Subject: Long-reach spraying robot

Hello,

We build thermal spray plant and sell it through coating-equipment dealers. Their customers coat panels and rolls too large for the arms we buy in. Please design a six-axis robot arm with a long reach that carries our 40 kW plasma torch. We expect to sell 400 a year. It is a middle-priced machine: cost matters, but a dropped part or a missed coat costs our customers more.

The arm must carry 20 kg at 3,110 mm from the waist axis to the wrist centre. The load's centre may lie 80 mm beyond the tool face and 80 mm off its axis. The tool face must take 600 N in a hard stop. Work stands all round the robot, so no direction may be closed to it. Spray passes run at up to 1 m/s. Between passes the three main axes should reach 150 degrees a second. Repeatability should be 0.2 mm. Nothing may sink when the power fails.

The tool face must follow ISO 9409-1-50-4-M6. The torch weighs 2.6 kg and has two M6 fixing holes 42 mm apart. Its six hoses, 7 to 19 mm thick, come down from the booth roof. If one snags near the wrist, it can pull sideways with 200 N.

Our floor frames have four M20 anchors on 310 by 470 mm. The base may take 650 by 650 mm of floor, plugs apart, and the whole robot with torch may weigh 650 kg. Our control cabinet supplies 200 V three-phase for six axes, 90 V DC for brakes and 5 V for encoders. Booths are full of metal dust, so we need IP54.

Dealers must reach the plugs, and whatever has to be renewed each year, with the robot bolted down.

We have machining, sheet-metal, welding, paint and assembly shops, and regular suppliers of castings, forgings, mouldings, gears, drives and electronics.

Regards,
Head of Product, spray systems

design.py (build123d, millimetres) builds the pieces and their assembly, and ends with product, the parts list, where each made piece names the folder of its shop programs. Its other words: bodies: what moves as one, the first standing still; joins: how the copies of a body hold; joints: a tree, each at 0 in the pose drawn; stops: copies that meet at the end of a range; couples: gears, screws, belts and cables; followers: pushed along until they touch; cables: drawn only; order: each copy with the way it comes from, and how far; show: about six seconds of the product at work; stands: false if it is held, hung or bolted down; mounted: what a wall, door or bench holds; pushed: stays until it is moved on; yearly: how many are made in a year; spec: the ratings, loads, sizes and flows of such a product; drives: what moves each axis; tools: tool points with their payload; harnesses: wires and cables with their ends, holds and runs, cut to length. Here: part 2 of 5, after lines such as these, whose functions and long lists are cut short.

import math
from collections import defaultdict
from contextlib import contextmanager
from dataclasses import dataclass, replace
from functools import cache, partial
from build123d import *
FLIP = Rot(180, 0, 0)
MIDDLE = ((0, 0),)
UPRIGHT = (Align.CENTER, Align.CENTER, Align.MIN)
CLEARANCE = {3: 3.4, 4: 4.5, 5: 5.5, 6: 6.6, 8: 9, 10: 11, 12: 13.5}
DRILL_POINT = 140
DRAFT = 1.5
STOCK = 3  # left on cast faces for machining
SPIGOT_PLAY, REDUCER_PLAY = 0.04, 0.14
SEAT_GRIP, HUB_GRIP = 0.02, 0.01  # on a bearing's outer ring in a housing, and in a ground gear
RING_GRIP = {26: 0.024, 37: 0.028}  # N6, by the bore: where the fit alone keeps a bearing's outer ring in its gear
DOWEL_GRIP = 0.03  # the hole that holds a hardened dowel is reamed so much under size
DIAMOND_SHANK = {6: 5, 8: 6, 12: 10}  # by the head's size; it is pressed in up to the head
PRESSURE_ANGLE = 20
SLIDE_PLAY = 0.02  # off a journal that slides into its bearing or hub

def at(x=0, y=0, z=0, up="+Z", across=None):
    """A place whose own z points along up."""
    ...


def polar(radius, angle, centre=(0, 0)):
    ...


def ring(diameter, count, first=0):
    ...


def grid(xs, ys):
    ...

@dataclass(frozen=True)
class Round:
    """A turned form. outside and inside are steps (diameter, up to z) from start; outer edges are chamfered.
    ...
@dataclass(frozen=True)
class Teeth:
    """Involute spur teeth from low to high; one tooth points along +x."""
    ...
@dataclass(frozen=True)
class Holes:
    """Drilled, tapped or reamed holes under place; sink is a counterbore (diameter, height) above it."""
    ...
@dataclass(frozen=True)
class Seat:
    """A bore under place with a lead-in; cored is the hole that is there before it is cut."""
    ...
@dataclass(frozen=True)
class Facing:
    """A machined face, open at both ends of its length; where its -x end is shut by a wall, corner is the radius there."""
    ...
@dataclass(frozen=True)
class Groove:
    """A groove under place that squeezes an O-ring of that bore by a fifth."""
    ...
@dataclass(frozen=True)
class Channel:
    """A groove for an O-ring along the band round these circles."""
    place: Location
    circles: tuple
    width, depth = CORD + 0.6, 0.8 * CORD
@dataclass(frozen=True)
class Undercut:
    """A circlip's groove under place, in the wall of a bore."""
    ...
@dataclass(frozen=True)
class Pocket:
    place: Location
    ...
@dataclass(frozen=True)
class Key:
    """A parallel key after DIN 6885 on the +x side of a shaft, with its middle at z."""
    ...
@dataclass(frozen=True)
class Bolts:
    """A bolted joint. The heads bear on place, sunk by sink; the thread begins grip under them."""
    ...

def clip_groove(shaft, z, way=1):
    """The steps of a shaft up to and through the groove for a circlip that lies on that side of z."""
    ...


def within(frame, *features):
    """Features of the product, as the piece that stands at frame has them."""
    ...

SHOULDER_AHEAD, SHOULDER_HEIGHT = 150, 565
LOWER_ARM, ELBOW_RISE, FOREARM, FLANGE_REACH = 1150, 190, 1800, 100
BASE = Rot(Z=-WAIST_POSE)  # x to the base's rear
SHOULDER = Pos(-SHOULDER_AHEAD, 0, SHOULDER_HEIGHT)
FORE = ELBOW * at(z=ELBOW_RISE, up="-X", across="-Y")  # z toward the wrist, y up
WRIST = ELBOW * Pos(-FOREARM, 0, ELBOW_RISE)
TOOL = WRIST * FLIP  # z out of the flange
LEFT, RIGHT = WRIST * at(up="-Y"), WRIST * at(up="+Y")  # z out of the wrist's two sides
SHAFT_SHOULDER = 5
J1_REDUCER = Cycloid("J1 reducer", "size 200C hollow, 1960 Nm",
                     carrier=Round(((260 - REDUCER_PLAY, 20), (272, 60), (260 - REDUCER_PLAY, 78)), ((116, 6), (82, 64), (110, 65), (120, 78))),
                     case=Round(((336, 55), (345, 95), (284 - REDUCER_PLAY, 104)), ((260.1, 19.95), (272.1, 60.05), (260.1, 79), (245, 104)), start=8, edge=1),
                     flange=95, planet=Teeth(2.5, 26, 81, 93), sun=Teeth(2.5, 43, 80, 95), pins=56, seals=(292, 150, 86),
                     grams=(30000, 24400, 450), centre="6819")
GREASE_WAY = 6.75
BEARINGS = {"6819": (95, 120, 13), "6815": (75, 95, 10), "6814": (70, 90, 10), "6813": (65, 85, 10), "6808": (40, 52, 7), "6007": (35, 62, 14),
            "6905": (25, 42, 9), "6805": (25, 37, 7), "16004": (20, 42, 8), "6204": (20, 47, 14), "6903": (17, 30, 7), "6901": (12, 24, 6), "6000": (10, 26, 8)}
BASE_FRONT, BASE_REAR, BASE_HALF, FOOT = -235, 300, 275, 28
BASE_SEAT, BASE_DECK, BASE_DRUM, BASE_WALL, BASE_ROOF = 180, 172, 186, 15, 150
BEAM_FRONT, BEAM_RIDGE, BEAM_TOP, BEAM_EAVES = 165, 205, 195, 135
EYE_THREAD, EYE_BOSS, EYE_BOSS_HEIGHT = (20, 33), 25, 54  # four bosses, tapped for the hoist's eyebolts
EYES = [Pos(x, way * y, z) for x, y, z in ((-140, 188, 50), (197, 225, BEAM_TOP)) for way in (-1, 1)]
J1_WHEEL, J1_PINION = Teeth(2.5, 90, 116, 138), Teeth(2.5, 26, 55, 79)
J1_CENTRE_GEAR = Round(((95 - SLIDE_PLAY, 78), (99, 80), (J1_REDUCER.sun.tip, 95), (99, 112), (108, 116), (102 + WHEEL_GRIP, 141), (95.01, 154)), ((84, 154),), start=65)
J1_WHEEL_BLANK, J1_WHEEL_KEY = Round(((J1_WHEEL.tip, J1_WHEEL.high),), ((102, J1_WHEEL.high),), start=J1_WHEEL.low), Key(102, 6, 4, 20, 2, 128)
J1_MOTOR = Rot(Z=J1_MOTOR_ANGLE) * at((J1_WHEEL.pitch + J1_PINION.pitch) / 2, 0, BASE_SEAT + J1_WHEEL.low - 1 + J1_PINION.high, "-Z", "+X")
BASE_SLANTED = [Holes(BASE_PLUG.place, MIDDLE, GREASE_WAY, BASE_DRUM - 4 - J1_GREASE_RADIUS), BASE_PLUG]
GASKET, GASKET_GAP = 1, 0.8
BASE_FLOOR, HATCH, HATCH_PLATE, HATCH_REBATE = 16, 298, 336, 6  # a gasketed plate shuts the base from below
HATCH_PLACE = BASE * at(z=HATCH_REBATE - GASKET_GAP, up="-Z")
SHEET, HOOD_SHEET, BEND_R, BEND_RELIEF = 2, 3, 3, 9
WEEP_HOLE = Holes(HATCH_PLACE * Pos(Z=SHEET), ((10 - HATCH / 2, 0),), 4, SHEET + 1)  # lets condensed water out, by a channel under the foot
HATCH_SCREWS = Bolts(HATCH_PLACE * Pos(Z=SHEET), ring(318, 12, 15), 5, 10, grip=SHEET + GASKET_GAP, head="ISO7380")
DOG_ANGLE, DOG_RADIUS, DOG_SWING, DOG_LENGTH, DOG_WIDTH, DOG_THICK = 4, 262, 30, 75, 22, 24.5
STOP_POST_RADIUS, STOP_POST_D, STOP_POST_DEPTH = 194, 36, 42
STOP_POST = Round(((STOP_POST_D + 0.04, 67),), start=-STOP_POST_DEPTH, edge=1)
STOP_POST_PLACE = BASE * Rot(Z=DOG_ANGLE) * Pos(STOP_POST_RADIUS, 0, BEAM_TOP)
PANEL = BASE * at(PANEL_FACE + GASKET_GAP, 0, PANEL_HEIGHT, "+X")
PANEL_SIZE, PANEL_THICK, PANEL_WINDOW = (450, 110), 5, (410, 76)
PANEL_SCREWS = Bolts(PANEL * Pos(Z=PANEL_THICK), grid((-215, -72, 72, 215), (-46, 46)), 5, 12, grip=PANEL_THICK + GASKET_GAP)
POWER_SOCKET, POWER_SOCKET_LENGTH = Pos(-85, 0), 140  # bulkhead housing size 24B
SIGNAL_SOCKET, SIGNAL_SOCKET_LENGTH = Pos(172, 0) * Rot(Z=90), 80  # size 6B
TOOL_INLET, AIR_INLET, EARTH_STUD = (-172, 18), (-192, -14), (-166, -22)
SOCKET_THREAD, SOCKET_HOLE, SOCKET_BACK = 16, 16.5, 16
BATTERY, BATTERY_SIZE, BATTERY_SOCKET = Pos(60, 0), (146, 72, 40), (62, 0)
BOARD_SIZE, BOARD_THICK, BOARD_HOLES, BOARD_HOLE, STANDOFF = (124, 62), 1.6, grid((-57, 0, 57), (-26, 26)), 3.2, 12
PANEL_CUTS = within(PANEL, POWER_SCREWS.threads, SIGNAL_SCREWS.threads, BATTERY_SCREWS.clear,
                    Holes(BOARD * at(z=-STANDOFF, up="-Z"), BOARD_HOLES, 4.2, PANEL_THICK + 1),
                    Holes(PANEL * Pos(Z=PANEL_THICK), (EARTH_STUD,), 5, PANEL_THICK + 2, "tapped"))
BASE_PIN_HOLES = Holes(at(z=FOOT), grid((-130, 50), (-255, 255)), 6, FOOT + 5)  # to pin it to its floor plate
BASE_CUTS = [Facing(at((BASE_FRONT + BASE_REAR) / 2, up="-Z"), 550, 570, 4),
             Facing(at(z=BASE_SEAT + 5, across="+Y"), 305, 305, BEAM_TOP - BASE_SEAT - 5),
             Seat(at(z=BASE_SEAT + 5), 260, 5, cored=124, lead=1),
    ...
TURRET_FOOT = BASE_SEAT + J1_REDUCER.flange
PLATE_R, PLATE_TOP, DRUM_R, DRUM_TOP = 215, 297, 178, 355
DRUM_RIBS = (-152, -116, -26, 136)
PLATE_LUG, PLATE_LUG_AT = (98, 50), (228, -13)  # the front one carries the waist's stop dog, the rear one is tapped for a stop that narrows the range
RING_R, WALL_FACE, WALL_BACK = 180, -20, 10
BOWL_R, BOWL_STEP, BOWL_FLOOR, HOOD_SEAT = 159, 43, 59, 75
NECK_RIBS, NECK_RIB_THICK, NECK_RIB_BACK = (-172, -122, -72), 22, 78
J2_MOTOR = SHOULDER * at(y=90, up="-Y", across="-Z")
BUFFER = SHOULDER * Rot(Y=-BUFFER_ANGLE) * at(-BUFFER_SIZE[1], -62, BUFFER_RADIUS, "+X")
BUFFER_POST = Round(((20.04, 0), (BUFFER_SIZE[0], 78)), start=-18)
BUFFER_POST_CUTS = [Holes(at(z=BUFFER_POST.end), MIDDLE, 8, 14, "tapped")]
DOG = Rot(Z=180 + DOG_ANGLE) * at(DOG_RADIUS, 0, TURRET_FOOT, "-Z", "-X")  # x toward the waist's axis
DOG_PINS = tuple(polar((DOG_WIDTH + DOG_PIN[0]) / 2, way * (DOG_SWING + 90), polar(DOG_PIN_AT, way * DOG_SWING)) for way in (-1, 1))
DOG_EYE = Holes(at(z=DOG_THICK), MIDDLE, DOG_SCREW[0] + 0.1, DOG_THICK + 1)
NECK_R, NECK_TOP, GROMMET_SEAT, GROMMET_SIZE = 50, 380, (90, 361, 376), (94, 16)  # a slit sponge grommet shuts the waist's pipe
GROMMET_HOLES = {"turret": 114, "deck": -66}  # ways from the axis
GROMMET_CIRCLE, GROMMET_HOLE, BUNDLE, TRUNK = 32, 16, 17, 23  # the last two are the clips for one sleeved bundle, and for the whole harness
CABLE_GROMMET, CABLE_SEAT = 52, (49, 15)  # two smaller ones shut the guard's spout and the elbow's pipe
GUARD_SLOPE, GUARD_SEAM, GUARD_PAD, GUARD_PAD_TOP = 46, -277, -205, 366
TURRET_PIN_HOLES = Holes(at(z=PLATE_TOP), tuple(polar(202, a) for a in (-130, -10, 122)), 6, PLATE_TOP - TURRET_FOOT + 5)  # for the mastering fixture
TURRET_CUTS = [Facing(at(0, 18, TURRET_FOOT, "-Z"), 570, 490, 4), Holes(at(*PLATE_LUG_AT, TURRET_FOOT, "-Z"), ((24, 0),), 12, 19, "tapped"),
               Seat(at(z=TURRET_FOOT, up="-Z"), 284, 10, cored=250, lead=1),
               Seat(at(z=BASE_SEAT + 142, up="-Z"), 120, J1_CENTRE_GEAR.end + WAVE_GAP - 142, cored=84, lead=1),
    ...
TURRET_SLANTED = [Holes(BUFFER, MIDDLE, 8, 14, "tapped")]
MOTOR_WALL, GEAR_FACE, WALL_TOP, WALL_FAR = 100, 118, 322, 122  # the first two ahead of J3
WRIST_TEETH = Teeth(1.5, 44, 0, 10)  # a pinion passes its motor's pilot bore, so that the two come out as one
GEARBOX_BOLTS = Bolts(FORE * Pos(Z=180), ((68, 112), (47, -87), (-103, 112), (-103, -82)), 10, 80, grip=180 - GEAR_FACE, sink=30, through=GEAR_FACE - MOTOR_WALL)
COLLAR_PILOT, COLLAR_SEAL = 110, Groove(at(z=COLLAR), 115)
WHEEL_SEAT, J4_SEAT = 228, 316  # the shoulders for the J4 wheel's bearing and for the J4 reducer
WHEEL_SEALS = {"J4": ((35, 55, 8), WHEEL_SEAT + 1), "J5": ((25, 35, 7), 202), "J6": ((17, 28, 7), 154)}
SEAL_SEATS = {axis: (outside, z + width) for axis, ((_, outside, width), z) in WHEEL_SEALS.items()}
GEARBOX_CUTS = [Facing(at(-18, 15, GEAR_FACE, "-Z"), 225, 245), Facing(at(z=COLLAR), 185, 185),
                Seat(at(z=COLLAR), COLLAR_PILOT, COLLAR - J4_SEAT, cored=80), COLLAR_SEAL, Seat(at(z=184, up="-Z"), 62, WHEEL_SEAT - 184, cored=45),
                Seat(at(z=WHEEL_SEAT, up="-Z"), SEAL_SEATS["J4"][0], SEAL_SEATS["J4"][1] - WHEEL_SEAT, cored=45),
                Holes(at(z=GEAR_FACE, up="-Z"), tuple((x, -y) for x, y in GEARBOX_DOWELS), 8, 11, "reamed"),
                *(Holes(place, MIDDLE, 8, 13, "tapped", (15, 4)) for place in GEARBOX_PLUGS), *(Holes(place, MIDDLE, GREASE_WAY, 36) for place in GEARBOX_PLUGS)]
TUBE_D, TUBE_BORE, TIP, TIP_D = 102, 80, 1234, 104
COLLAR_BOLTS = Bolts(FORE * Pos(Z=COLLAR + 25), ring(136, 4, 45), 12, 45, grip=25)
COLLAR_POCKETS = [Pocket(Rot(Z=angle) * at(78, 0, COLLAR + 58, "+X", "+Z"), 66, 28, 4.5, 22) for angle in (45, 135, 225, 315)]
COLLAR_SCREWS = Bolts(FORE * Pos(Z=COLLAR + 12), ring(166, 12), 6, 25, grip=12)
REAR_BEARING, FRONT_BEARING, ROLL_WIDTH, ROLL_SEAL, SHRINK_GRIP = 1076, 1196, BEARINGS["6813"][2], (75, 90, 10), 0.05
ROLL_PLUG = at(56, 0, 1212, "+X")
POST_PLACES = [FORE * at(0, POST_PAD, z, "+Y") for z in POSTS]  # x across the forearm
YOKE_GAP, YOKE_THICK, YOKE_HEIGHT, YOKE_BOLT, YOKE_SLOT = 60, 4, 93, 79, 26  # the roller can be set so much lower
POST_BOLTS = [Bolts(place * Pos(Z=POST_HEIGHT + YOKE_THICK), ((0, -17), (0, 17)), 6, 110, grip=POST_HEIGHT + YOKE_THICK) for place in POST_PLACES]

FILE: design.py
# The J4 reducer sits in the gear housing and takes only torque and thrust; a hollow shaft leads from it to the spindle
J4_FLANGE, J4_FACE, J4_PILOT, J4_SHAFT_END, J4_BORE = 14, 345, 60, 290, 29
J4_CASE = Round(((80, J4_SEAT), (COLLAR_PILOT - SPIGOT_PLAY, J4_SEAT + J4_FLANGE)), ((46.1, 300), (74.1, 318), (92.1, 326), (85.1, J4_SEAT + J4_FLANGE)), start=296)
J4_OUTPUT = Round(((74, 318.05), (92, 325.95), (85, J4_FACE)), ((60.1, 312), (38.1, J4_FACE - 4), (J4_PILOT, J4_FACE)), start=300.05)
J4_WAVE = Round(((46, 300.05), (60, 311.95), (38, J4_FACE - 5)), ((32.04, J4_SHAFT_END + 1), (J4_BORE, J4_FACE - 5)), start=J4_SHAFT_END - 28)
J4_CASE_BOLTS = Bolts(FORE * Pos(Z=J4_CASE.end), ring(102, 12, 15), 4, 25, grip=J4_FLANGE)
GEARBOX_CUTS += within(FORE, GEARBOX_BOLTS.clear, COLLAR_BOLTS.threads, COLLAR_SCREWS.threads, J4_CASE_BOLTS.threads)
ROLL_START, ROLL_END, ROLL_PILOT, ROLL_BORE, ROLL_FACE, TUBE_PILOT = 357, 1192, 54, 35, 1250, 82
ROLL_HUB = Round(((J4_PILOT - SPIGOT_PLAY, J4_FACE), (88, ROLL_START + 4)), ((J4_BORE, ROLL_START), (ROLL_PILOT, ROLL_START + 4)), start=J4_FACE - 3,
                 funnels=((J4_BORE, ROLL_BORE, 6),))
ROLL_SHAFT_END = ((ROLL_PILOT - 1, 0), (ROLL_PILOT - SPIGOT_PLAY, 0.5), (ROLL_PILOT - SPIGOT_PLAY, 6), (55, 7))  # across, from each end
SPINDLE_SEAL = Groove(at(z=ROLL_FACE + 5.1), 78)
SPINDLE = Round((*clip_groove(65, REAR_BEARING, -1), (65, REAR_BEARING + ROLL_WIDTH), (68, FRONT_BEARING - 1), (70, FRONT_BEARING + ROLL_WIDTH),
                 (ROLL_SEAL[0], TIP + 1), (TIP_D, ROLL_FACE), (TUBE_PILOT - SPIGOT_PLAY, ROLL_FACE + 3),
                 (TUBE_PILOT - 2 * Channel.depth, ROLL_FACE + 3 + Channel.width), (TUBE_PILOT - SPIGOT_PLAY, ROLL_FACE + 9)),
                ((57, ROLL_END - 4), (ROLL_PILOT, ROLL_END), (J4_BORE, ROLL_END + 8), (58, 1240), (70, ROLL_FACE + 9)), start=REAR_BEARING - 7, funnels=ROLL_HUB.funnels)
HUB_BOLTS = Bolts(FORE * Pos(Z=ROLL_HUB.end), ring(77, 12), 4, 25, grip=ROLL_HUB.end - J4_FACE)
ROOT_SCREWS = Bolts(FORE * at(z=ROLL_START - 8, up="-Z"), ring(45, 10), 5, 20, grip=8, sink=8)
SPINDLE_SCREWS = Bolts(FORE * Pos(Z=ROLL_END + 8), ROOT_SCREWS.spots, 5, 20, grip=8)
ROLL_BOLTS = Bolts(FORE * at(z=TIP + 1, up="-Z"), ring(91, 12, 15), 5, 30, grip=ROLL_FACE - TIP - 1)
ROLL_HUB_CUTS = within(FORE, HUB_BOLTS.clear, ROOT_SCREWS.clear)
ROLL_SHAFT_CUTS = within(FORE, ROOT_SCREWS.threads, SPINDLE_SCREWS.threads)
SPINDLE_CUTS = within(FORE, SPINDLE_SCREWS.clear, ROLL_BOLTS.clear)
FOREARM_CUTS = COLLAR_POCKETS + within(FORE, COLLAR_BOLTS.clear, COLLAR_SCREWS.clear, Holes(FORE * ROLL_PLUG, MIDDLE, 8, 14, "tapped", (20, 4)),
                                       *(Facing(place, 64, 80) for place in POST_PLACES), *(bolts.threads for bolts in POST_BOLTS))

# Spur pairs and nested shafts, measured ahead of J3
WHEEL_TEETH = {axis: replace(WRIST_TEETH, low=low, high=low + WRIST_TEETH.high) for axis, low in (("J4", 170), ("J5", 146), ("J6", 122))}
WHEEL_TIP = WRIST_TEETH.tip
# The wheels run on their own bearings. The two long shafts are located in the wrist, and slide into them on involute splines.
# The J5 spline enters 10 mm before the J6 spline, while each wheel is turned by hand through its motor's bore
SPLINES = {"J5": Teeth(0.5, 38, 174, 211), "J6": Teeth(0.5, 18, 131, 156)}
SPLINE_NECK = (6, 1.2, 3)  # for the hob's run-out: long, deep, radius at both ends
WHEELS = {"J4": Round(((WHEEL_TIP, 180), (52, 212), (42, WHEEL_SEAT - 14), (35, WHEEL_SEAT + 10), (32, J4_SHAFT_END)),
                      ((42 - HUB_GRIP, 179), (39, 193), (37 - RING_GRIP[37], 201), SEAL_SEATS["J5"], (28, 211), (24, J4_SHAFT_END)), start=170, funnels=((24, J4_BORE, 4),)),
          "J5": Round(((WHEEL_TIP, 156), (40, 166), (30, 170), (25 - SLIDE_PLAY, 209)), ((30 - HUB_GRIP, 153), SEAL_SEATS["J6"], (21, 186), (18.5, 209)),
                      start=146, funnels=((18.5, 22.5, 3),)),
          "J6": Round(((17, GEAR_FACE), (20, 122), (WHEEL_TIP, 132), (20, 146), (17 - SLIDE_PLAY, 162)), ((12, 133), (8.5, 162)),
                      start=GEAR_FACE - 7, funnels=((8.5, 14, 9),))}
SEALING_CAP = Round(((12.3, 4),), ((9, 2.5), (0, 4)))  # shuts the J6 wheel's bore
PINION_TEETH = {axis: replace(teeth, low=teeth.low - MOTOR_WALL, high=teeth.high - MOTOR_WALL) for axis, teeth in WHEEL_TEETH.items()}
PINIONS = {axis: Round(((28, teeth.low), (WHEEL_TIP, teeth.high)), ((14, 31), (20, teeth.high)), start=SHAFT_SHOULDER) for axis, teeth in PINION_TEETH.items()}
J4_KEY = Key(32, 6, 4, 20, 1.8, J4_SHAFT_END - 14)
SHAFT_PLACES = {"J4": FORE, "J5": FORE, "J6": FORE * Rot(Z=180)}  # turned so that a tooth of each mitre gear faces its cross shaft
J6_INPUT = TOOL * Rot(Z=-84)
# Bushes keep each long shaft from whirling in the tube round it. A funnel catches the shaft's tip, and two opposite set screws stand in the waist
SUPPORTS = {"J5": Round(((35.9, -3), (30, 3), (35.9, 20)), ((20.06, 20),), start=-8, funnels=((20.06, 33, 12),)),
            "J6": Round(((15.4, -2), (12.8, 2), (15.4, 13)), ((10.06, 13),), start=-8, edge=0.3, funnels=((10.06, 14, 5),))}
SUPPORT_PLACES = {"J5": (660, 1120), "J6": (510, 890, 1270)}
SUPPORT_SCREWS, SUPPORT_PLAY = {"J5": (5, 12), "J6": (3, 3)}, 0.3  # set with threadlocker just under the surface, they don't squeeze the bush
SUPPORT_HOLES = {axis: [Holes(at(way * tube / 2, 0, z, up), MIDDLE, size, length + 1, "tapped") for z in SUPPORT_PLACES[axis] for way, up in ((1, "+X"), (-1, "-X"))]
                 for (axis, (size, length)), tube in zip(SUPPORT_SCREWS.items(), (ROLL_SHAFT_END[-1][0], SPLINES["J5"].tip))}

# ================================================================ wrist

SPUR = Teeth(1, 29, 62, 70)
IDLER_TEETH = {"J5": replace(SPUR, count=83), "J6": replace(SPUR, count=51)}
IDLER_SPOTS = {axis: [(SPUR.pitch + k * teeth.pitch) / 2 for k in (1, 3)] for axis, teeth in IDLER_TEETH.items()}
J5_APEX, J6_APEX = (SPUR.pitch + 2 * teeth.pitch for teeth in IDLER_TEETH.values())
CHEEK, FORK_GAP, FORK_DEPTH, RIGHT_R, LEFT_R, WRIST_BACK = 55, 43, 102, 53, 43, 257
COVER_HEIGHT, COVER_WALL, NOSE_CORNER = 23.5, 4, 19  # the last from the bend axis to the centres of the nose's two corners
TILT_HALF, TILT_WIDE, TILT_TOP, TILT_FACE = 42, 41, 82, 46
TILT_OUTLINE = ((-TILT_HALF, -TILT_FACE, 2), (TILT_HALF, -TILT_FACE, 2), (TILT_HALF, TILT_TOP, 16), (-TILT_HALF, TILT_TOP, 16))
TILT_EDGE = 2
MITRE_MODULE, MITRE_TEETH, MITRE_ADDENDUM, MITRE_BACKLASH = 2.5, 15, 2, 0.08
MITRE_DEDENDUM, MITRE_CONE = 2.5, MITRE_MODULE * MITRE_TEETH / math.sqrt(2)
SPIRAL_ANGLE, SHAFT_HAND, GEAR_HAND = 30, 1, -1
MITRE_FRONT, MITRE_CROWN, MITRE_BACK, MITRE_D, MITRE_NOSE = 14.5, 17, 23, 39.6, 33.8  # from the cone's apex
SPUR_JOURNAL = (*clip_groove(10, SPUR.high), (10, SPUR.high + 2.5))
SHIM = 0.5  # one sets each mitre gear's cone on its mate's; they are picked from 0.3 to 0.6 at assembly
MITRE_SHAFT = Round(((MITRE_D, MITRE_BACK), (15.5, 26), (12, 58.8), *SPUR_JOURNAL), start=MITRE_FRONT, edge=0.3)
J5_BEARING, J6_BEARING, J6_MITRE_END = 44, 29, 40  # from the apex
# Each long shaft's bearing is shut in between its mitre gear and a circlip
J5_CLIP, J6_CLIP = J5_BEARING + BEARINGS["6204"][2], J6_BEARING + BEARINGS["16004"][2]
J5_MITRE_BORE, J6_MITRE_BORE = 19.96, 9.98  # tight on the least h6 shaft
ROD_SEAL, TUBE_SEAL = (10, 18, 4), (20, 35, 7)  # keep the wrist's grease from the dry forearm, inside and outside the J5 shaft
FAST_SEALS = (ROD_SEAL, TUBE_SEAL, *(size for size, _ in WHEEL_SEALS.values()))  # of fluororubber
J5_MITRE = Round(((MITRE_D, MITRE_BACK), (32, 38), (28, J5_BEARING - SHIM)), ((ROD_SEAL[1], 19.5), (J5_MITRE_BORE, 22), (25, 26), (J5_MITRE_BORE, J5_BEARING - SHIM)), start=MITRE_FRONT, edge=0.3)
J6_MITRE = Round(((MITRE_D, MITRE_BACK), (26, J6_BEARING - SHIM), *clip_groove(20, J6_CLIP), (20, J6_MITRE_END)), ((J6_MITRE_BORE, J6_MITRE_END),), start=MITRE_FRONT, edge=0.3)
MITRE_KEYS = {"J5": Key(20, 5, 3, 14, 1.4, 35), "J6": Key(10, 3, 3, 14, 1.8, 29)}
MITRE_PLACES = {axis: Pos(Z=FOREARM - apex) * FLIP for axis, apex in (("J5", J5_APEX), ("J6", J6_APEX))}  # on their shafts
END_WASHER = (16, 2)  # draws a J6 mitre gear home
END_SCREW = Bolts(at(z=MITRE_FRONT - END_WASHER[1], up="-Z"), MIDDLE, 4, 10, grip=END_WASHER[1] + 0.5)
SHAFT_GROOVES = {"J5": clip_groove(20, FOREARM - J5_APEX - J5_CLIP, -1), "J6": ()}
# Under its lip seal each long shaft has a track after DIN 3760, induction-hardened and then plunge-ground a little under size
TRACK_WIDTH, TRACK_DROP = 5, 0.05
LIP_PLACES = {"J5": FOREARM - WRIST_BACK - 1, "J6": FOREARM - J5_APEX - MITRE_FRONT - 1.5}
SEAL_TRACKS = {axis: ((SPLINES[axis].tip, z - TRACK_WIDTH / 2), (SPLINES[axis].tip - TRACK_DROP, z + TRACK_WIDTH / 2)) for axis, z in LIP_PLACES.items()}
SHAFTS = {axis: Round((*SEAL_TRACKS[axis], *SHAFT_GROOVES[axis], (teeth.tip, end)), ((bore, end),) * bool(bore), start=teeth.low, edge=0)
          for (axis, teeth), bore, end in zip(SPLINES.items(), (15, 0), (FOREARM - J5_APEX - 20, FOREARM - J6_APEX - 15))}
SHAFT_LEAD = 0.5
SHAFT_CUTS = {axis: within(MITRE_PLACES[axis].inverse(), key.slot, *[END_SCREW.threads] * (axis == "J6")) for axis, key in MITRE_KEYS.items()}
SPUR_KEY = Key(10, 3, 3, 8, 1.8, 64.5)
SPUR_GEAR = Round(((16, SPUR.low), (SPUR.tip, SPUR.high)), ((10, SPUR.high),), start=59, edge=0.3)
IDLERS = {axis: Round(((teeth.tip, SPUR.high), (32, SPUR.high + 1.5)), ((26 - RING_GRIP[26], SPUR.high), (23, SPUR.high + 1.5)), start=SPUR.low, edge=0.3)
          for axis, teeth in IDLER_TEETH.items()}
IDLER_PIN = Round(((10.04, CHEEK), (14, SPUR.low), *SPUR_JOURNAL), start=CHEEK - 11, edge=0.3)
SLEEVE = Round(((40 - 0.03, CHEEK + SHIM), (62, 59)), ((24, 32), (21, 53), (24, 59)), start=26)
SLEEVE_PLACES = {"J5 cross": RIGHT * Pos(X=J5_APEX), "J6 cross": LEFT * Pos(X=J6_APEX), "J6 trunnion": LEFT}
IDLER_PLACES = {f"{axis} idler {k}": cheek * Pos(X=x) for axis, cheek in (("J5", RIGHT), ("J6", LEFT)) for k, x in enumerate(IDLER_SPOTS[axis], 1)}
SLEEVE_SCREWS = {name: Bolts(place * Pos(Z=SLEEVE.end), ring(54, 4, 45), 4, 10, grip=4, head="ISO7380") for name, place in SLEEVE_PLACES.items()}
SLEEVE_CUTS = within(LEFT, SLEEVE_SCREWS["J6 trunnion"].clear)
BACK = WRIST * at(WRIST_BACK, up="+X")
BACK_SEAL, TRUNNION_SEAL, TRUNNION_LIP = Groove(BACK, 93), Groove(LEFT * Pos(Z=CHEEK + SHIM), 42), (40, 52, 7)
THRUST_GROOVE = Undercut(WRIST * at(J6_APEX + J6_CLIP + 1.85, up="+X"), 42, 44.5, 1.85)  # DIN 472, behind the J6 shaft's bearing
RETAINER_PLACE, RETAINER_FLANGE = BACK * Pos(Z=-4), 6
RETAINER = Round(((76, RETAINER_FLANGE), (46, 12)), ((41, 3), (TUBE_SEAL[1], 3 + TUBE_SEAL[2]), (28, 12)))
RETAINER_SEAL = Groove(RETAINER_PLACE, 52)
RETAINER_SCREWS = Bolts(RETAINER_PLACE * Pos(Z=RETAINER_FLANGE), ring(66, 4, 45), 4, 16, grip=RETAINER_FLANGE)
RETAINER_CUTS = within(RETAINER_PLACE, RETAINER_SCREWS.clear)
WRIST_TUBE_END, WRIST_FLANGE_D, WRIST_FLANGE = FOREARM - WRIST_BACK, 126, 10  # the flange lies behind the hoses
WRIST_TUBE = Round(((100, WRIST_TUBE_END - WRIST_FLANGE), (WRIST_FLANGE_D, WRIST_TUBE_END), (90 - SPIGOT_PLAY, WRIST_TUBE_END + 3.5)),
                   ((TUBE_PILOT, SPINDLE.end + 1), (80, WRIST_TUBE_END + 3.5)), start=ROLL_FACE, edge=0.3)
WRIST_BOLTS = Bolts(BACK * Pos(Z=WRIST_FLANGE), ring(116, 8, 22.5), 5, 20, grip=WRIST_FLANGE)
WRIST_TUBE_CUTS = [Holes(at(z=WRIST_TUBE_END), WRIST_BOLTS.spots, CLEARANCE[5], WRIST_FLANGE + 0.5), *within(FORE, ROLL_BOLTS.threads)]
J5_CASE = Round(((70 - SPIGOT_PLAY, CHEEK), (92, 61)), ((56.1, 39.95), (62.1, 48.05), (56.1, 56), (16.1, 58.5), (24, 61)), start=36)
J5_OUTPUT = Round(((56 - SPIGOT_PLAY, 40), (62, 48), (56 - SPIGOT_PLAY, 55.5)), ((0, 47), (46.1, 55.5)), start=31)
J5_WAVE = Round(((46, 55.9), (16, 59), *SPUR_JOURNAL), start=47.1, edge=0.3)
J5_CASE_BOLTS = Bolts(RIGHT * Pos(Z=57), ring(82, 8, 22.5), 4, 8, grip=2, sink=5)
J5_OUTPUT_BOLTS = Bolts(RIGHT * at(z=26, up="-Z"), ring(30, 8), 5, 12, grip=5)
J5_SEALS = Groove(at(z=CHEEK, up="-Z"), 72), Groove(at(z=J5_OUTPUT.start, up="-Z"), 48)
J6_SEAL = Groove(at(z=TILT_FACE, up="-Z"), 54)
J6_CASE = Round(((48 - SPIGOT_PLAY, TILT_FACE), (80, 76)), ((14.1, 48), (54.1, 63.95), (60.1, 72.05), (54.1, 76)), start=42)
J6_OUTPUT = Round(((54 - SPIGOT_PLAY, 64), (60, 72), (54 - SPIGOT_PLAY, 80)), ((40.1, 58), (0, 80)), start=48.5)
J6_WAVE = Round(((10 - SLIDE_PLAY, J6_MITRE_END + SHIM), (14, 48.1), (40, 57.9)), start=15, edge=0.3)
J6_CASE_BOLTS = Bolts(TOOL * Pos(Z=71), ring(70, 4, 45) + ring(70, 2), 4, 35, grip=71 - TILT_FACE, sink=6)
LEFT_COVER_SCREWS = Bolts(LEFT * Pos(Z=74), grid((-30,), (-30, 30)) + grid((32.5, 97.5), (-34, 34)) + grid((160,), (-28, 28)) + ((220, 0),), 4, 25, grip=74 - CHEEK, sink=6)
RIGHT_COVER_SCREWS = Bolts(RIGHT * Pos(Z=74), grid((-38, 222), (-38, 38)) + grid((30, 97.5, 165), (-45, 45)), 4, 25, grip=74 - CHEEK, sink=6)
WRIST_PLUGS = [at(x, 0, RIGHT_R - 1) for x in (J6_APEX, J5_APEX)]
WRIST_CUTS = [Facing(at(90, CHEEK, up="+Y", across="+Z"), 120, 296), Facing(at(90, -CHEEK, up="-Y", across="+Z"), 120, 296),
              Facing(at(WRIST_BACK, up="+X"), 136, 132, 6),
              *within(WRIST, Seat(BACK, 90, 4), Holes(BACK, MIDDLE, 40.5, WRIST_BACK - J6_APEX),
                      Seat(RETAINER_PLACE, 47, 14, cored=40.5), Seat(BACK * Pos(Z=-18), 42, WRIST_BACK - 18 - J6_APEX - J6_BEARING, cored=40.5),
                      Seat(RIGHT * Pos(Z=CHEEK), 70, 14), *(Seat(place * Pos(Z=CHEEK), 40, 14 if place is LEFT else 34) for place in SLEEVE_PLACES.values()),
                      *(Holes(place * Pos(Z=CHEEK), MIDDLE, 10, 14, "reamed") for place in IDLER_PLACES.values()),
                      *(bolts.threads for bolts in (*SLEEVE_SCREWS.values(), J5_CASE_BOLTS, LEFT_COVER_SCREWS, RIGHT_COVER_SCREWS, WRIST_BOLTS, RETAINER_SCREWS)),
                      THRUST_GROOVE, BACK_SEAL, RETAINER_SEAL, TRUNNION_SEAL),
              *(Holes(place, MIDDLE, 8, 13, "tapped", (15, 4)) for place in WRIST_PLUGS), *(Holes(place, MIDDLE, GREASE_WAY, 36) for place in WRIST_PLUGS)]
# Flush plugs let grease in at one end of each side train and of the tilting housing, and out at the other
COVER_TOP, PLUG_WALL = CHEEK + GASKET_GAP + COVER_HEIGHT, 7
COVER_PLUGS = {side: Holes(at(z=COVER_TOP), ((14, -22), (apex - 14, 22)), 8, PLUG_WALL + 3, "tapped") for side, apex in (("left", J6_APEX), ("right", J5_APEX))}
TILT_PLUG_DROP = 24  # under the bend axis, clear of the blind holes for the J6 reducer's bolts
TILT_PLUGS = [Holes(at(z=TILT_TOP), MIDDLE, 8, 13, "tapped"), Holes(at(TILT_HALF, 0, -TILT_PLUG_DROP, "+X"), MIDDLE, 8, 23, "tapped")]
COVER_CUTS = {side: [Facing(at(92, 0, CHEEK + GASKET_GAP, "-Z"), 305, 120), COVER_PLUGS[side], *within(frame, screws.clear)]
              for side, frame, screws in (("left", LEFT, LEFT_COVER_SCREWS), ("right", RIGHT, RIGHT_COVER_SCREWS))}
LEFT_NOSE, RIGHT_NOSE, FORK_NOSE = (tuple((-NOSE_CORNER, way * NOSE_CORNER, half - NOSE_CORNER) for way in (1, -1)) for half in (LEFT_R, RIGHT_R, RIGHT_R + 2))
COVER_OUTLINES = {"left": (*LEFT_NOSE, (J6_APEX, 0, LEFT_R), (205, 0, 24), (J6_APEX, 0, LEFT_R)), "right": (*RIGHT_NOSE, *((210, way * (RIGHT_R - 26), 26) for way in (-1, 1)))}
GASKET_BAND, GASKET_EAR = 5, 5.5
GEAR_ROOM = 2.5  # round the idlers and the sleeves' flanges
SLEEVE_ROOM = SLEEVE.outside[1][0] / 2 + GEAR_ROOM
COVER_ROOMS = {side: ((0, first), *((x, IDLER_TEETH[axis].tip / 2 + GEAR_ROOM) for x in IDLER_SPOTS[axis]), (apex, SLEEVE_ROOM))
               for side, axis, first, apex in (("left", "J6", SLEEVE_ROOM, J6_APEX), ("right", "J5", 48, J5_APEX))}
TILT_CUTS = [Holes(at(z=-TILT_FACE, up="-Z"), MIDDLE, 44, TILT_FACE + TILT_TOP - 10), Seat(at(z=-TILT_FACE, up="-Z"), 48, 4.5, cored=44),
             Seat(at(y=TILT_WIDE, up="+Y"), 73, 6), Seat(at(y=TILT_WIDE - 6, up="+Y"), 56, 4),
             Holes(at(y=-TILT_WIDE, up="-Y"), MIDDLE, 46, TILT_WIDE + 26), Seat(at(y=-TILT_WIDE, up="-Y"), 52 - SEAT_GRIP, 14, cored=46),
             *within(WRIST, J6_CASE_BOLTS.threads, Holes(RIGHT * Pos(Z=J5_OUTPUT.start), J5_OUTPUT_BOLTS.spots, CLEARANCE[5], 5.5))]

# ================================================================ flange, torch and hose guide

# The flange's face is ISO 9409-1-50-4-M6
FLANGE = Round(((63, FLANGE_REACH),), ((54, 80), (10, 88), (31.5, FLANGE_REACH)), start=77)
FLANGE_BOLTS = Bolts(TOOL * Pos(Z=88), ring(22, 6), 5, 16, grip=8)
FLANGE_DOWEL = (polar(25, 0),)
OUTPUT_PIN, FLANGE_PIN = (Holes(at(-20.5, 0, J6_OUTPUT.end, up), MIDDLE, d, 7.5, "reamed") for up, d in (("+Z", 6), ("-Z", DIAMOND_SHANK[6] - DOWEL_GRIP)))
ADAPTER = Round(((31.5 - SPIGOT_PLAY, FLANGE_REACH), (90, 135)), start=FLANGE_REACH - 5, edge=1)
ADAPTER_BOLTS = Bolts(TOOL * Pos(Z=120), ring(50, 4, 45), 6, 30, grip=20, sink=15)
FLANGE_CUTS = within(TOOL, FLANGE_BOLTS.clear, ADAPTER_BOLTS.threads, Holes(TOOL * Pos(Z=FLANGE_REACH), FLANGE_DOWEL, 6, 8, "reamed"))
COLUMN_HALF, COLUMN_END, COLUMN_NOSE, COLUMN_STEP = 36, 240, -76, 164
COLUMN_BOLTS = Bolts(TOOL * Pos(Z=163), grid((-26, 26), (-26, 26)), 6, 40, grip=28, sink=COLUMN_END - 163)
ADAPTER_CUTS = within(TOOL, ADAPTER_BOLTS.clear, COLUMN_BOLTS.threads, Holes(TOOL * at(z=FLANGE_REACH, up="-Z"), FLANGE_DOWEL, DIAMOND_SHANK[6] - DOWEL_GRIP, 9, "reamed"))
SHIELD_PLACE = TOOL * Pos(14, 0, COLUMN_END)
SHIELD = Round(((260, 32),), ((20, 5), (252, 32)), edge=1)  # hollow underneath
SHIELD_SCREWS = Bolts(TOOL * Pos(Z=COLUMN_END + 5), ((-56, 0), (0, 24), (0, -24)), 6, 16, grip=5)
SHIELD_CUTS = within(SHIELD_PLACE, SHIELD_SCREWS.clear)
TORCH_ARM_END, TORCH_ARM_HALF, TORCH_ARM_TOP, TORCH_ARM_LOW = -228, 30, -166, -284
TORCH_ARM_OUTLINE = ((TORCH_ARM_END, TORCH_ARM_LOW, 2), (-165, TORCH_ARM_LOW, 10), (-118, -238, 12), (COLUMN_NOSE, -238, 2),
                     (COLUMN_NOSE, TORCH_ARM_TOP, 2), (TORCH_ARM_END, TORCH_ARM_TOP, 2))
COLUMN_OUTLINE = ((COLUMN_NOSE, -COLUMN_END, 1), (COLUMN_HALF, -COLUMN_END, 1), (COLUMN_HALF, -ADAPTER.end, 1), (-COLUMN_HALF, -ADAPTER.end, 1),
                  (-COLUMN_HALF, -COLUMN_STEP, 11), (COLUMN_NOSE, -COLUMN_STEP, 1))
TORCH_ARM_BOLTS = Bolts(WRIST * at(-30, up="+X"), ((0, -186), (0, -212)), 8, 60, grip=46, sink=COLUMN_HALF + 30)
COLUMN_CUTS = within(WRIST, COLUMN_BOLTS.clear, TORCH_ARM_BOLTS.clear, SHIELD_SCREWS.threads)
TORCH = WRIST * Pos(-288, 0, -205)
TORCH_BODY = ((0, 0), (70, 0), (78, -4), (78, -88), (60, -100), (52, -122), (26, -135), (8, -135), (8, -110), (0, -110))
TORCH_NIPPLES = ((-16, 0, 24, 62), (34, 0, 22, 22), (-26, 18, 10, 20), (-26, -18, 10, 20))  # x, y, across, high
TORCH_PORTS, TORCH_PORT = (Pos(-20, 0, -118) * Rot(Y=-70), Pos(-32, 0, -40) * Rot(Y=-50)), 26  # powder and air
TORCH_BOLTS = Bolts(WRIST * at(TORCH_ARM_END - 8, 0, -235, "-X"), ((-21, -54), (21, -54)), 6, 16, grip=8)
GUIDE_LEAN = 9
GUIDE = WRIST * Pos(-143, 0, -37) * Rot(Y=-GUIDE_LEAN)
GUIDE_BLOCK, GUIDE_BAR, GUIDE_BAR_AT, GUIDE_BOLT = (55, YOKE_GAP, 105), (35, 6, 230), 68, 268
STEM_THICK = 12
STEM = WRIST * at(y=TORCH_ARM_HALF + STEM_THICK, up="-Y")
STEM_OUTLINE = ((-150, -200, 4), (-84, -200, 4), (-84, -80, 200), (-124, 30, 4), (-164, 22, 4), (-154, -30, 4), (-118, -38, 10), (-105, -82, 100), (-105, -125, 20), (-150, -166, 4))
STEM_BOLTS = Bolts(STEM * FLIP, ((-96, 176), (-138, 176)), 6, 20, grip=STEM_THICK)
GUIDE_BOLTS = Bolts(GUIDE * at(y=TORCH_ARM_HALF + STEM_THICK, up="+Y"), ((6, -20), (6, -48)), 6, 20, grip=STEM_THICK)
BAR_PLACES = [GUIDE * Rot(Z=turn) * at(0, -YOKE_GAP / 2, GUIDE_BAR_AT, "-Y") for turn in (0, 180)]  # y up the bar
BAR_SCREWS = [Bolts(place * Pos(Z=GUIDE_BAR[1]), ((0, 10), (0, 26)), 6, 16, grip=GUIDE_BAR[1], head="ISO7380") for place in BAR_PLACES]
BAR_CUTS = [*within(BAR_PLACES[0], BAR_SCREWS[0].clear), Holes(at(z=GUIDE_BAR[1]), ((0, GUIDE_BOLT - GUIDE_BAR_AT),), 9, GUIDE_BAR[1] + 0.5)]
GUIDE_CUTS = within(GUIDE, GUIDE_BOLTS.threads, *(screws.threads for screws in BAR_SCREWS))
STEM_CUTS = within(STEM, STEM_BOLTS.clear, GUIDE_BOLTS.clear)
TORCH_ARM_SCREWS = Bolts(WRIST * at(-215, -TORCH_ARM_HALF, -226, "-Y"), grid((0,), (-32, -15, 15, 32)), 4, 8, grip=0, head="ISO7380")
TORCH_ARM_CUTS = [Pocket(at(-158, TORCH_ARM_HALF, -209, "+Y"), 108, 46, 11, 48),
                  *within(WRIST, TORCH_ARM_BOLTS.threads, TORCH_BOLTS.threads, STEM_BOLTS.threads, TORCH_ARM_SCREWS.threads)]
PRINT = 25  # how far a core stands out of its casting

# ================================================================ features


def corners(points):
    """A polygon (x, y, corner radius), counter-clockwise, as the circles that round its corners; hollow corners get a negative radius."""
    circles = []
    for k, (x, y, radius) in enumerate(points):
        here = Vector(x, y)
        back, on = ((Vector(*points[j % len(points)][:2]) - here).normalized() for j in (k - 1, k + 1))
        centre = here + (back + on) * (radius / abs(back.cross(on).Z))
        circles.append((centre.X, centre.Y, math.copysign(radius, on.cross(back).Z)))
    return tuple(circles)


def oblong(x0, x1, y0, y1, radius):
    return corners(((x0, y0, radius), (x1, y0, radius), (x1, y1, radius), (x0, y1, radius)))


def tangents(circles):
    """The straight from each circle to the next."""
    lines = []
    for (x0, y0, r0), (x1, y1, r1) in zip(circles, circles[1:] + circles[:1]):
        out = math.degrees(math.atan2(y1 - y0, x1 - x0) - math.acos((r0 - r1) / math.hypot(x1 - x0, y1 - y0)))
        lines.append((polar(r0, out, (x0, y0)), polar(r1, out, (x1, y1))))
    return lines


def outline(circles, inset=0):
    """The face that a band round these circles closes."""
    circles = tuple((x, y, r - inset) for x, y, r in circles)
    with BuildSketch() as sketch:
        if len(circles) == 1:
            with Locations(circles[0][:2]):
                Circle(circles[0][2])
        else:
            lines = tangents(circles)
            with BuildLine():
                for (a, b), (c, _) in zip(lines, lines[1:] + lines[:1]):
                    straight = Line(a, b)
                    if math.dist(b, c) > 0.001:
                        TangentArc(b, c, tangent=straight % 1)
            make_face()
    face = sketch.face()
    return face if face.normal_at().Z > 0 else -face


def block(place, circles, height, edge=0, draft=DRAFT):
    """A drafted body on an outline, up or down from place, with its far edge rounded."""
    with BuildPart() as body:
        loft([outline(circles), Pos(Z=height) * outline(circles, abs(height) * math.tan(math.radians(draft)))], ruled=True)
        if edge:
            fillet(body.faces().sort_by(Axis.Z)[-1 if height > 0 else 0].edges(), edge)
    return place * body.part


def spun(section):
    """A body of revolution about z from points (diameter, z)."""
    with BuildPart() as body:
        with BuildSketch(Plane.XZ):
            Polygon(*[(d / 2, z) for d, z in section], align=None)
        revolve(axis=Axis.Z)
    return body.part


def hollow_of(feature):
    """The room that one machined feature leaves, about its own place."""
    if isinstance(feature, Holes):
        drill, deep = feature.drill
        top = [(0, feature.sink[1]), feature.sink, (feature.sink[0], 0)] if feature.sink else [(0, 0)]
        step = [(feature.d, -feature.depth), (drill, -feature.depth)] * (drill != feature.d)
        return spun([*top, (feature.d, 0), *step, (drill, -deep), (0, -deep - point_of(drill))])
    if isinstance(feature, Seat):
        mouth = [(feature.d + 2 * feature.lead, 0)] * bool(feature.lead)
        return spun([(0, 0), *mouth, (feature.d, -feature.lead), (feature.d, -feature.depth), (0, -feature.depth)])
    if isinstance(feature, Groove):
        inner, outer, deep = feature.sizes
        return spun([(inner, 0), (outer, 0), (outer, -deep), (inner, -deep)])
    if isinstance(feature, Undercut):
        return spun([(0, 0), (feature.d, 0), (feature.d, -feature.width), (0, -feature.width)])
    if isinstance(feature, Channel):
        return plate(outline(feature.circles, -feature.width / 2) - outline(feature.circles, feature.width / 2), -feature.depth)
    with BuildPart() as room:
        with BuildSketch() as plan:
            if isinstance(feature, Facing):
                Rectangle(feature.length, feature.width)
                if feature.corner:
                    fillet(plan.vertices().group_by(Axis.X)[0], feature.corner)
            elif 2 * feature.radius < feature.width:
                RectangleRounded(feature.length, feature.width, feature.radius)
            else:
                SlotOverall(feature.length, feature.width)
        extrude(amount=feature.stock + 1 if isinstance(feature, Facing) else -feature.depth)
    return room.part


def point_of(drill):
    """The length of a drill's point; drills over 25 cut a flat floor."""
    return 0 if drill > 25 else drill / 2 / math.tan(math.radians(DRILL_POINT / 2))


def machine(features):
    """Takes faces, seats, pockets and hole patterns from the piece that is being built."""
    for feature in features:
        room = hollow_of(feature)
        with Locations(feature.place), Locations(*getattr(feature, "spots", MIDDLE)):
            add(room, mode=Mode.SUBTRACT)


def involute(radius, base):
    angle = math.acos(min(base / radius, 1))
    return math.degrees(math.tan(angle) - angle)


def gap_flank(pitch_r, width, radii):
    """Points on the flank of a tooth gap that lies along +x and is width wide at the pitch circle."""
    base = pitch_r * math.cos(math.radians(PRESSURE_ANGLE))
    return [polar(r, math.degrees(width / 2 / pitch_r) + involute(r, base) - involute(pitch_r, base)) for r in radii]


@cache
def tooth_line(module, count, root, top, backlash):
    """The outline of involute teeth that reach so many modules under and over the pitch circle."""
    pitch_r = module * count / 2
    root_r, top_r = pitch_r - root * module, pitch_r + top * module
    foot_r = max(root_r, pitch_r * math.cos(math.radians(PRESSURE_ANGLE)))
    flank = gap_flank(pitch_r, math.pi * module / 2 + backlash, (root_r, foot_r, (2 * foot_r + top_r) / 3, top_r))
    edges = []
    for k in range(count):
        left, right, following = ([Vector(x, way * y).rotate(Axis.Z, 360 * (j + 0.5) / count) for x, y in flank] for way, j in ((-1, k), (1, k), (-1, k + 1)))
        edges += [Edge.make_three_point_arc(*left[1:]), Edge.make_line(left[0], right[0]), Edge.make_three_point_arc(*right[1:]), Edge.make_line(right[-1], following[-1])]
        edges += [Edge.make_line(*points[:2]) for points in (left, right) if foot_r > root_r]
    return Wire(edges)


def cut_teeth(teeth):
    gaps = Face(Wire.make_circle(teeth.tip / 2 + 1.1 * teeth.module), [tooth_line(teeth.module, teeth.count, 1.25, 1.1, teeth.backlash)])
    extrude(Pos(Z=teeth.low) * gaps, teeth.high - teeth.low, dir=(0, 0, 1), mode=Mode.SUBTRACT, clean=False)


def spline_bore(teeth):
    """The outline that the broach leaves in a hub for that spline."""
    return tooth_line(teeth.module, teeth.count, 0.54, 1.2, 0)


def keyway_span(form, key):
    """From where to where the bore that fits the key's shaft runs."""
    lows = (form.start, *(z for _, z in form.inside))
    return max(((low, high) for low, (d, high) in zip(lows, form.inside) if abs(d - key.shaft) < 0.1), key=lambda span: span[1] - span[0])


def cut_keyway(form, key):
    low, high = keyway_span(form, key)
    with Locations((key.reach / 2, 0, low)):
        Box(key.reach, key.width, high - low, align=UPRIGHT, mode=Mode.SUBTRACT)


def gear(form, teeth, key=None, cuts=(), spline=None):
    with BuildPart() as wheel:
        add(spun(form.section))
        machine(cuts)
        cut_teeth(teeth)
        if key:
            cut_keyway(form, key)
        if spline:
            extrude(Pos(Z=spline.low) * Face(spline_bore(spline)), spline.high - spline.low, dir=(0, 0, 1), mode=Mode.SUBTRACT, clean=False)
    return wheel.part


def turned(form, cuts=()):
    with BuildPart() as piece:
        add(spun(form.section))
        machine(cuts)
    return piece.part


def casting(skin, cores, cuts):
    with BuildPart() as piece:
        add(skin)
        for core in cores:
            add(core, mode=Mode.SUBTRACT)
        machine(cuts)
    return piece.part


def fused(*bodies):
    with BuildPart() as whole:
        for body in bodies:
            add(body)
    return whole.part


def plate(face, thick, cuts=()):
    with BuildPart() as piece:
        extrude(face, thick)
        machine(cuts)
    return piece.part


def centred(size, radius):
    return oblong(-size[0] / 2, size[0] / 2, -size[1] / 2, size[1] / 2, radius)


def side(y):
    """The place for outlines in x and z; heights count toward -y."""
    return at(y=y, up="-Y")


# ================================================================ base and turret


def post_boss(draft):
    """The solid boss under the waist's stop post."""
    return block(BASE.inverse() * STOP_POST_PLACE * Pos(X=8), ((0, 0, 29),), -STOP_POST_DEPTH - 9, draft=draft)


def eye_bosses(draft):
    return [block(place, ((0, 0, EYE_BOSS),), -EYE_BOSS_HEIGHT, draft=draft) for place in EYES]


@cache
def base_skin():
    floor = at(z=-4)
    with BuildPart() as skin:
        add(block(floor, oblong(BEAM_FRONT, BASE_REAR - 0.5, 2 - BASE_HALF, BASE_HALF - 2, 22), BEAM_TOP + 4, edge=10, draft=1))
        with BuildSketch(Plane.XZ):
            Polygon((BEAM_RIDGE, BEAM_TOP + 1), (BASE_REAR, BEAM_EAVES), (BASE_REAR, BEAM_TOP + 1), align=None)
        extrude(amount=BASE_HALF, both=True, mode=Mode.SUBTRACT)
        add(block(floor, oblong(BASE_FRONT, BASE_REAR, -BASE_HALF, BASE_HALF, 20), FOOT + 4, edge=5))
        add(block(floor, ((0, 0, BASE_DRUM), (195, -160, 20), (195, 160, 20)), BASE_DECK + 4, edge=12))
        add(block(floor, ((0, 0, 152),), BEAM_TOP + 4))
        add(post_boss(-DRAFT))
        add(eye_bosses(-DRAFT))
        for angle in (-150, -105, 105, 150):  # ribs to the foot
            with Locations(Rot(Z=angle)):
                loft([Rot(Z=angle) * Pos(Z=z) * outline(oblong(160, end, -half, half, 5)) for z, end, half in ((FOOT - 2, 255, 10), (140, 186, 7))])
    return skin.part


def base_cores():
    floor, inner = at(z=-4), BASE_DRUM - BASE_WALL
    drum = ((0, 0, inner), (200, -145, 20), (200, 145, 20))
    beam = oblong(BEAM_FRONT + BASE_WALL, BASE_REAR - 20, BASE_WALL + 2 - BASE_HALF, BASE_HALF - BASE_WALL - 2, 14)
    with BuildPart() as core:
        add(block(floor, beam, BEAM_TOP + 4 - BASE_WALL, edge=6, draft=1))
        with BuildSketch(Plane.XZ):
            Polygon((BEAM_RIDGE - 8, BEAM_TOP - 13), (BASE_REAR, BEAM_EAVES - 19), (BASE_REAR, BEAM_TOP), align=None)
        extrude(amount=BASE_HALF, both=True, mode=Mode.SUBTRACT)
        add(block(floor, drum, BASE_ROOF + 4, edge=10))
        add(block(floor, ((0, 0, 68),), BASE_SEAT + 12 + PRINT))
        add([post_boss(DRAFT), *eye_bosses(DRAFT)], mode=Mode.SUBTRACT)
        split(bisect_by=Plane.XY.offset(BASE_FLOOR))
        add(block(floor, ((0, 0, HATCH / 2),), BASE_FLOOR + 5))
        add(block(floor, ((0, 0, HATCH / 2),), -2 * PRINT, draft=3))
    reliefs = [oblong(-150, 70, y - 28, y + 28, 15) for y in (-240, 240)]  # between the anchors
    return [core.part, *(fused(block(floor, shape, 12, edge=3), block(floor, shape, -PRINT, draft=3)) for shape in reliefs)]


def make_base():
    return casting(base_skin(), base_cores(), [BASE_PIN_HOLES, *BASE_CUTS, *BASE_SLANTED])


def make_bottom_plate():
    return plate(outline(((0, 0, HATCH_PLATE / 2),)), SHEET, within(HATCH_PLACE, HATCH_SCREWS.clear, WEEP_HOLE))


def make_bottom_gasket():
    with BuildPart() as gasket:
        with BuildSketch():
            Circle(HATCH_PLATE / 2)
            Circle(HATCH / 2, mode=Mode.SUBTRACT)
            with Locations(*HATCH_SCREWS.spots):
                Circle(CLEARANCE[HATCH_SCREWS.size] / 2, mode=Mode.SUBTRACT)
        extrude(amount=GASKET)
    return gasket.part


def make_stop_post():
    return turned(STOP_POST)


def dog_outline():
    return ((0, 0, DOG_WIDTH / 2), (DOG_LENGTH, 0, DOG_WIDTH / 2))


def make_stop_dog():
    return plate(outline(dog_outline()), DOG_THICK, [DOG_EYE])


def make_buffer_post():
    return turned(BUFFER_POST, BUFFER_POST_CUTS)


def sponge_grommet(across, holes):
    with BuildPart() as grommet:
        with BuildSketch():
            Circle(across / 2)
            with Locations(*holes):
                Circle(GROMMET_HOLE / 2, mode=Mode.SUBTRACT)
                Rectangle(across, 0.5, align=(Align.MIN, Align.CENTER), mode=Mode.SUBTRACT)  # the seat squeezes the slit shut
        extrude(amount=GROMMET_SIZE[1])
    return grommet.part


def make_waist_grommet():
    return sponge_grommet(GROMMET_SIZE[0], [Rot(Z=angle) * Pos(X=GROMMET_CIRCLE / 2) for angle in GROMMET_HOLES.values()])


def make_cable_grommet():
    return sponge_grommet(CABLE_GROMMET, [Location()])


def make_connector_panel():
    with BuildPart() as panel:
        with BuildSketch():
            RectangleRounded(*PANEL_SIZE, 6)
            for place, length in ((POWER_SOCKET, POWER_SOCKET_LENGTH), (SIGNAL_SOCKET, SIGNAL_SOCKET_LENGTH)):
                with Locations(place):
                    RectangleRounded(length - 28, 35, 2, mode=Mode.SUBTRACT)
            with Locations(TOOL_INLET, AIR_INLET, (BATTERY * Pos(*BATTERY_SOCKET)).position):
                Circle(SOCKET_HOLE / 2, mode=Mode.SUBTRACT)
        extrude(amount=PANEL_THICK)
        machine(PANEL_CUTS + within(PANEL, PANEL_SCREWS.clear))
    return panel.part


def make_panel_gasket():
    with BuildPart() as gasket:
        with BuildSketch():
            RectangleRounded(*PANEL_SIZE, 6)
            RectangleRounded(*PANEL_WINDOW, 12, mode=Mode.SUBTRACT)
            with Locations(*PANEL_SCREWS.spots):
                Circle(CLEARANCE[PANEL_SCREWS.size] / 2, mode=Mode.SUBTRACT)
        extrude(amount=GASKET)
    return gasket.part


def make_encoder_board():
    with BuildPart() as board:
        with BuildSketch():
            Rectangle(*BOARD_SIZE)
            with Locations(*BOARD_HOLES):
                Circle(BOARD_HOLE / 2, mode=Mode.SUBTRACT)
        extrude(amount=BOARD_THICK)
    return board.part


def neck_rib(x):
    """It widens into the deck and runs up into the bowl."""
    bowl = SHOULDER_HEIGHT - math.sqrt(BOWL_R ** 2 - (x + SHOULDER_AHEAD) ** 2)
    half, foot = NECK_RIB_THICK / 2, PLATE_TOP if math.hypot(x, NECK_RIB_BACK) > DRUM_R else DRUM_TOP
    levels = ((foot - 3, 5), (foot + 2, 2), (foot + 8, 0), (bowl + 45, 0))
    with BuildPart() as rib:
        loft([Pos(Z=z) * outline(oblong(x - half - flare, x + half + flare, -10, NECK_RIB_BACK + flare - 8 * (z > bowl), 8 + flare)) for z, flare in levels], ruled=True)
    return rib.part


@cache
def turret_skin():
    floor, low = at(z=TURRET_FOOT - 4), TURRET_FOOT - 4
    x, z = -SHOULDER_AHEAD, SHOULDER_HEIGHT
    wall = ((x, z, RING_R), (-400, 330, -160), (-228, 290, 10), (-75, 290, 10), (-30, 385, -28))
    with BuildPart() as skin:
        add(block(floor, ((0, 0, PLATE_R),), PLATE_TOP - low, edge=5))
        add(block(floor, ((0, 0, DRUM_R),), DRUM_TOP - low, edge=4))
        fillet([edge for edge in skin.edges().filter_by(GeomType.CIRCLE) if abs(edge.arc_center.Z - PLATE_TOP) < 0.1 and edge.radius < DRUM_R], 6)
        for angle in DRUM_RIBS:
            add(block(Rot(Z=angle) * floor, oblong(165, 196, -11, 11, 7), DRUM_TOP - 5 - low, edge=3))
        for way in (-1, 1):
            add(block(floor * Pos(way * PLATE_LUG_AT[0], PLATE_LUG_AT[1]), centred(PLATE_LUG, 8), 19, edge=3))
        for pin in DOG_PINS:
            add(block(floor, ((*spot(DOG, *pin)[:2], 19),), PLATE_TOP - low, edge=3))
        add(block(at(z=DRUM_TOP - 1), ((0, 0, NECK_R),), NECK_TOP - DRUM_TOP + 1, edge=2, draft=1))
        add(block(floor, oblong(32, 108, GUARD_PAD - STOCK - 0.5, -140, 8), GUARD_PAD_TOP - low, edge=3, draft=1))
        pad = J1_MOTOR * FLIP
        rise = pad.position.Z - low
        add(block(pad * Pos(Z=-rise), centred((182, 182), 22), rise + STOCK))
        add(block(side(WALL_FACE - STOCK), wall, WALL_FACE - STOCK - WALL_BACK, edge=6))
        add(block(side(WALL_FACE - 1), ((*polar(178, 190, (x, z)), 19),), -28, edge=5))  # boss of the zero mark
        add(block(side(0), ((x, z, BOWL_R),), -HOOD_SEAT - STOCK, edge=38))
        add(block(SHOULDER * side(0), centred((184, 184), 22), -J2_MOTOR.position.Y - STOCK))
        for place in NECK_RIBS:
            add(neck_rib(place))
        add(block(BUFFER, oblong(-27, 50, -27, 27, 22), -30, edge=4))
    return skin.part


def turret_cores():
    floor, low = at(z=TURRET_FOOT - 4), TURRET_FOOT - 4
    pinion = Pos(*tuple(J1_MOTOR.position)[:2], BASE_SEAT + J1_WHEEL.low - 5)
    gears = fused(block(floor, ((0, 0, 128),), BASE_SEAT + 142 - low, edge=5), block(floor, ((0, 0, 128),), -PRINT, draft=3),
                  block(floor, ((0, 0, 44.5),), NECK_TOP + PRINT - low), block(pinion, ((0, 0, 42),), 86 + PRINT),
                  turned(Round(((GROMMET_SEAT[0], GROMMET_SEAT[2]),), start=GROMMET_SEAT[1], edge=1)))
    shoulder = SHOULDER * at(up="+Y") * spun([(0, WALL_FACE - 8), (274, WALL_FACE - 8), (272, BOWL_STEP - STOCK), (246, BOWL_STEP - STOCK),
                                              (244, BOWL_FLOOR - STOCK), (100, BOWL_FLOOR - STOCK), (98, 98), (0, 98)])
    return [gears, shoulder]


def make_turret():
    return casting(turret_skin(), turret_cores(), [TURRET_PIN_HOLES, *TURRET_CUTS, *TURRET_SLANTED])


def wheel_slot(key):
    """The keyway in a centre gear's oversize seat."""
    return replace(key.slot, place=key.slot.place * Pos(Z=0.5), depth=key.seat + 0.5)


def make_j1_centre_gear():
    return gear(J1_CENTRE_GEAR, J1_REDUCER.sun, cuts=[wheel_slot(J1_WHEEL_KEY)])


def make_j1_wheel():
    return gear(J1_WHEEL_BLANK, J1_WHEEL, key=J1_WHEEL_KEY)
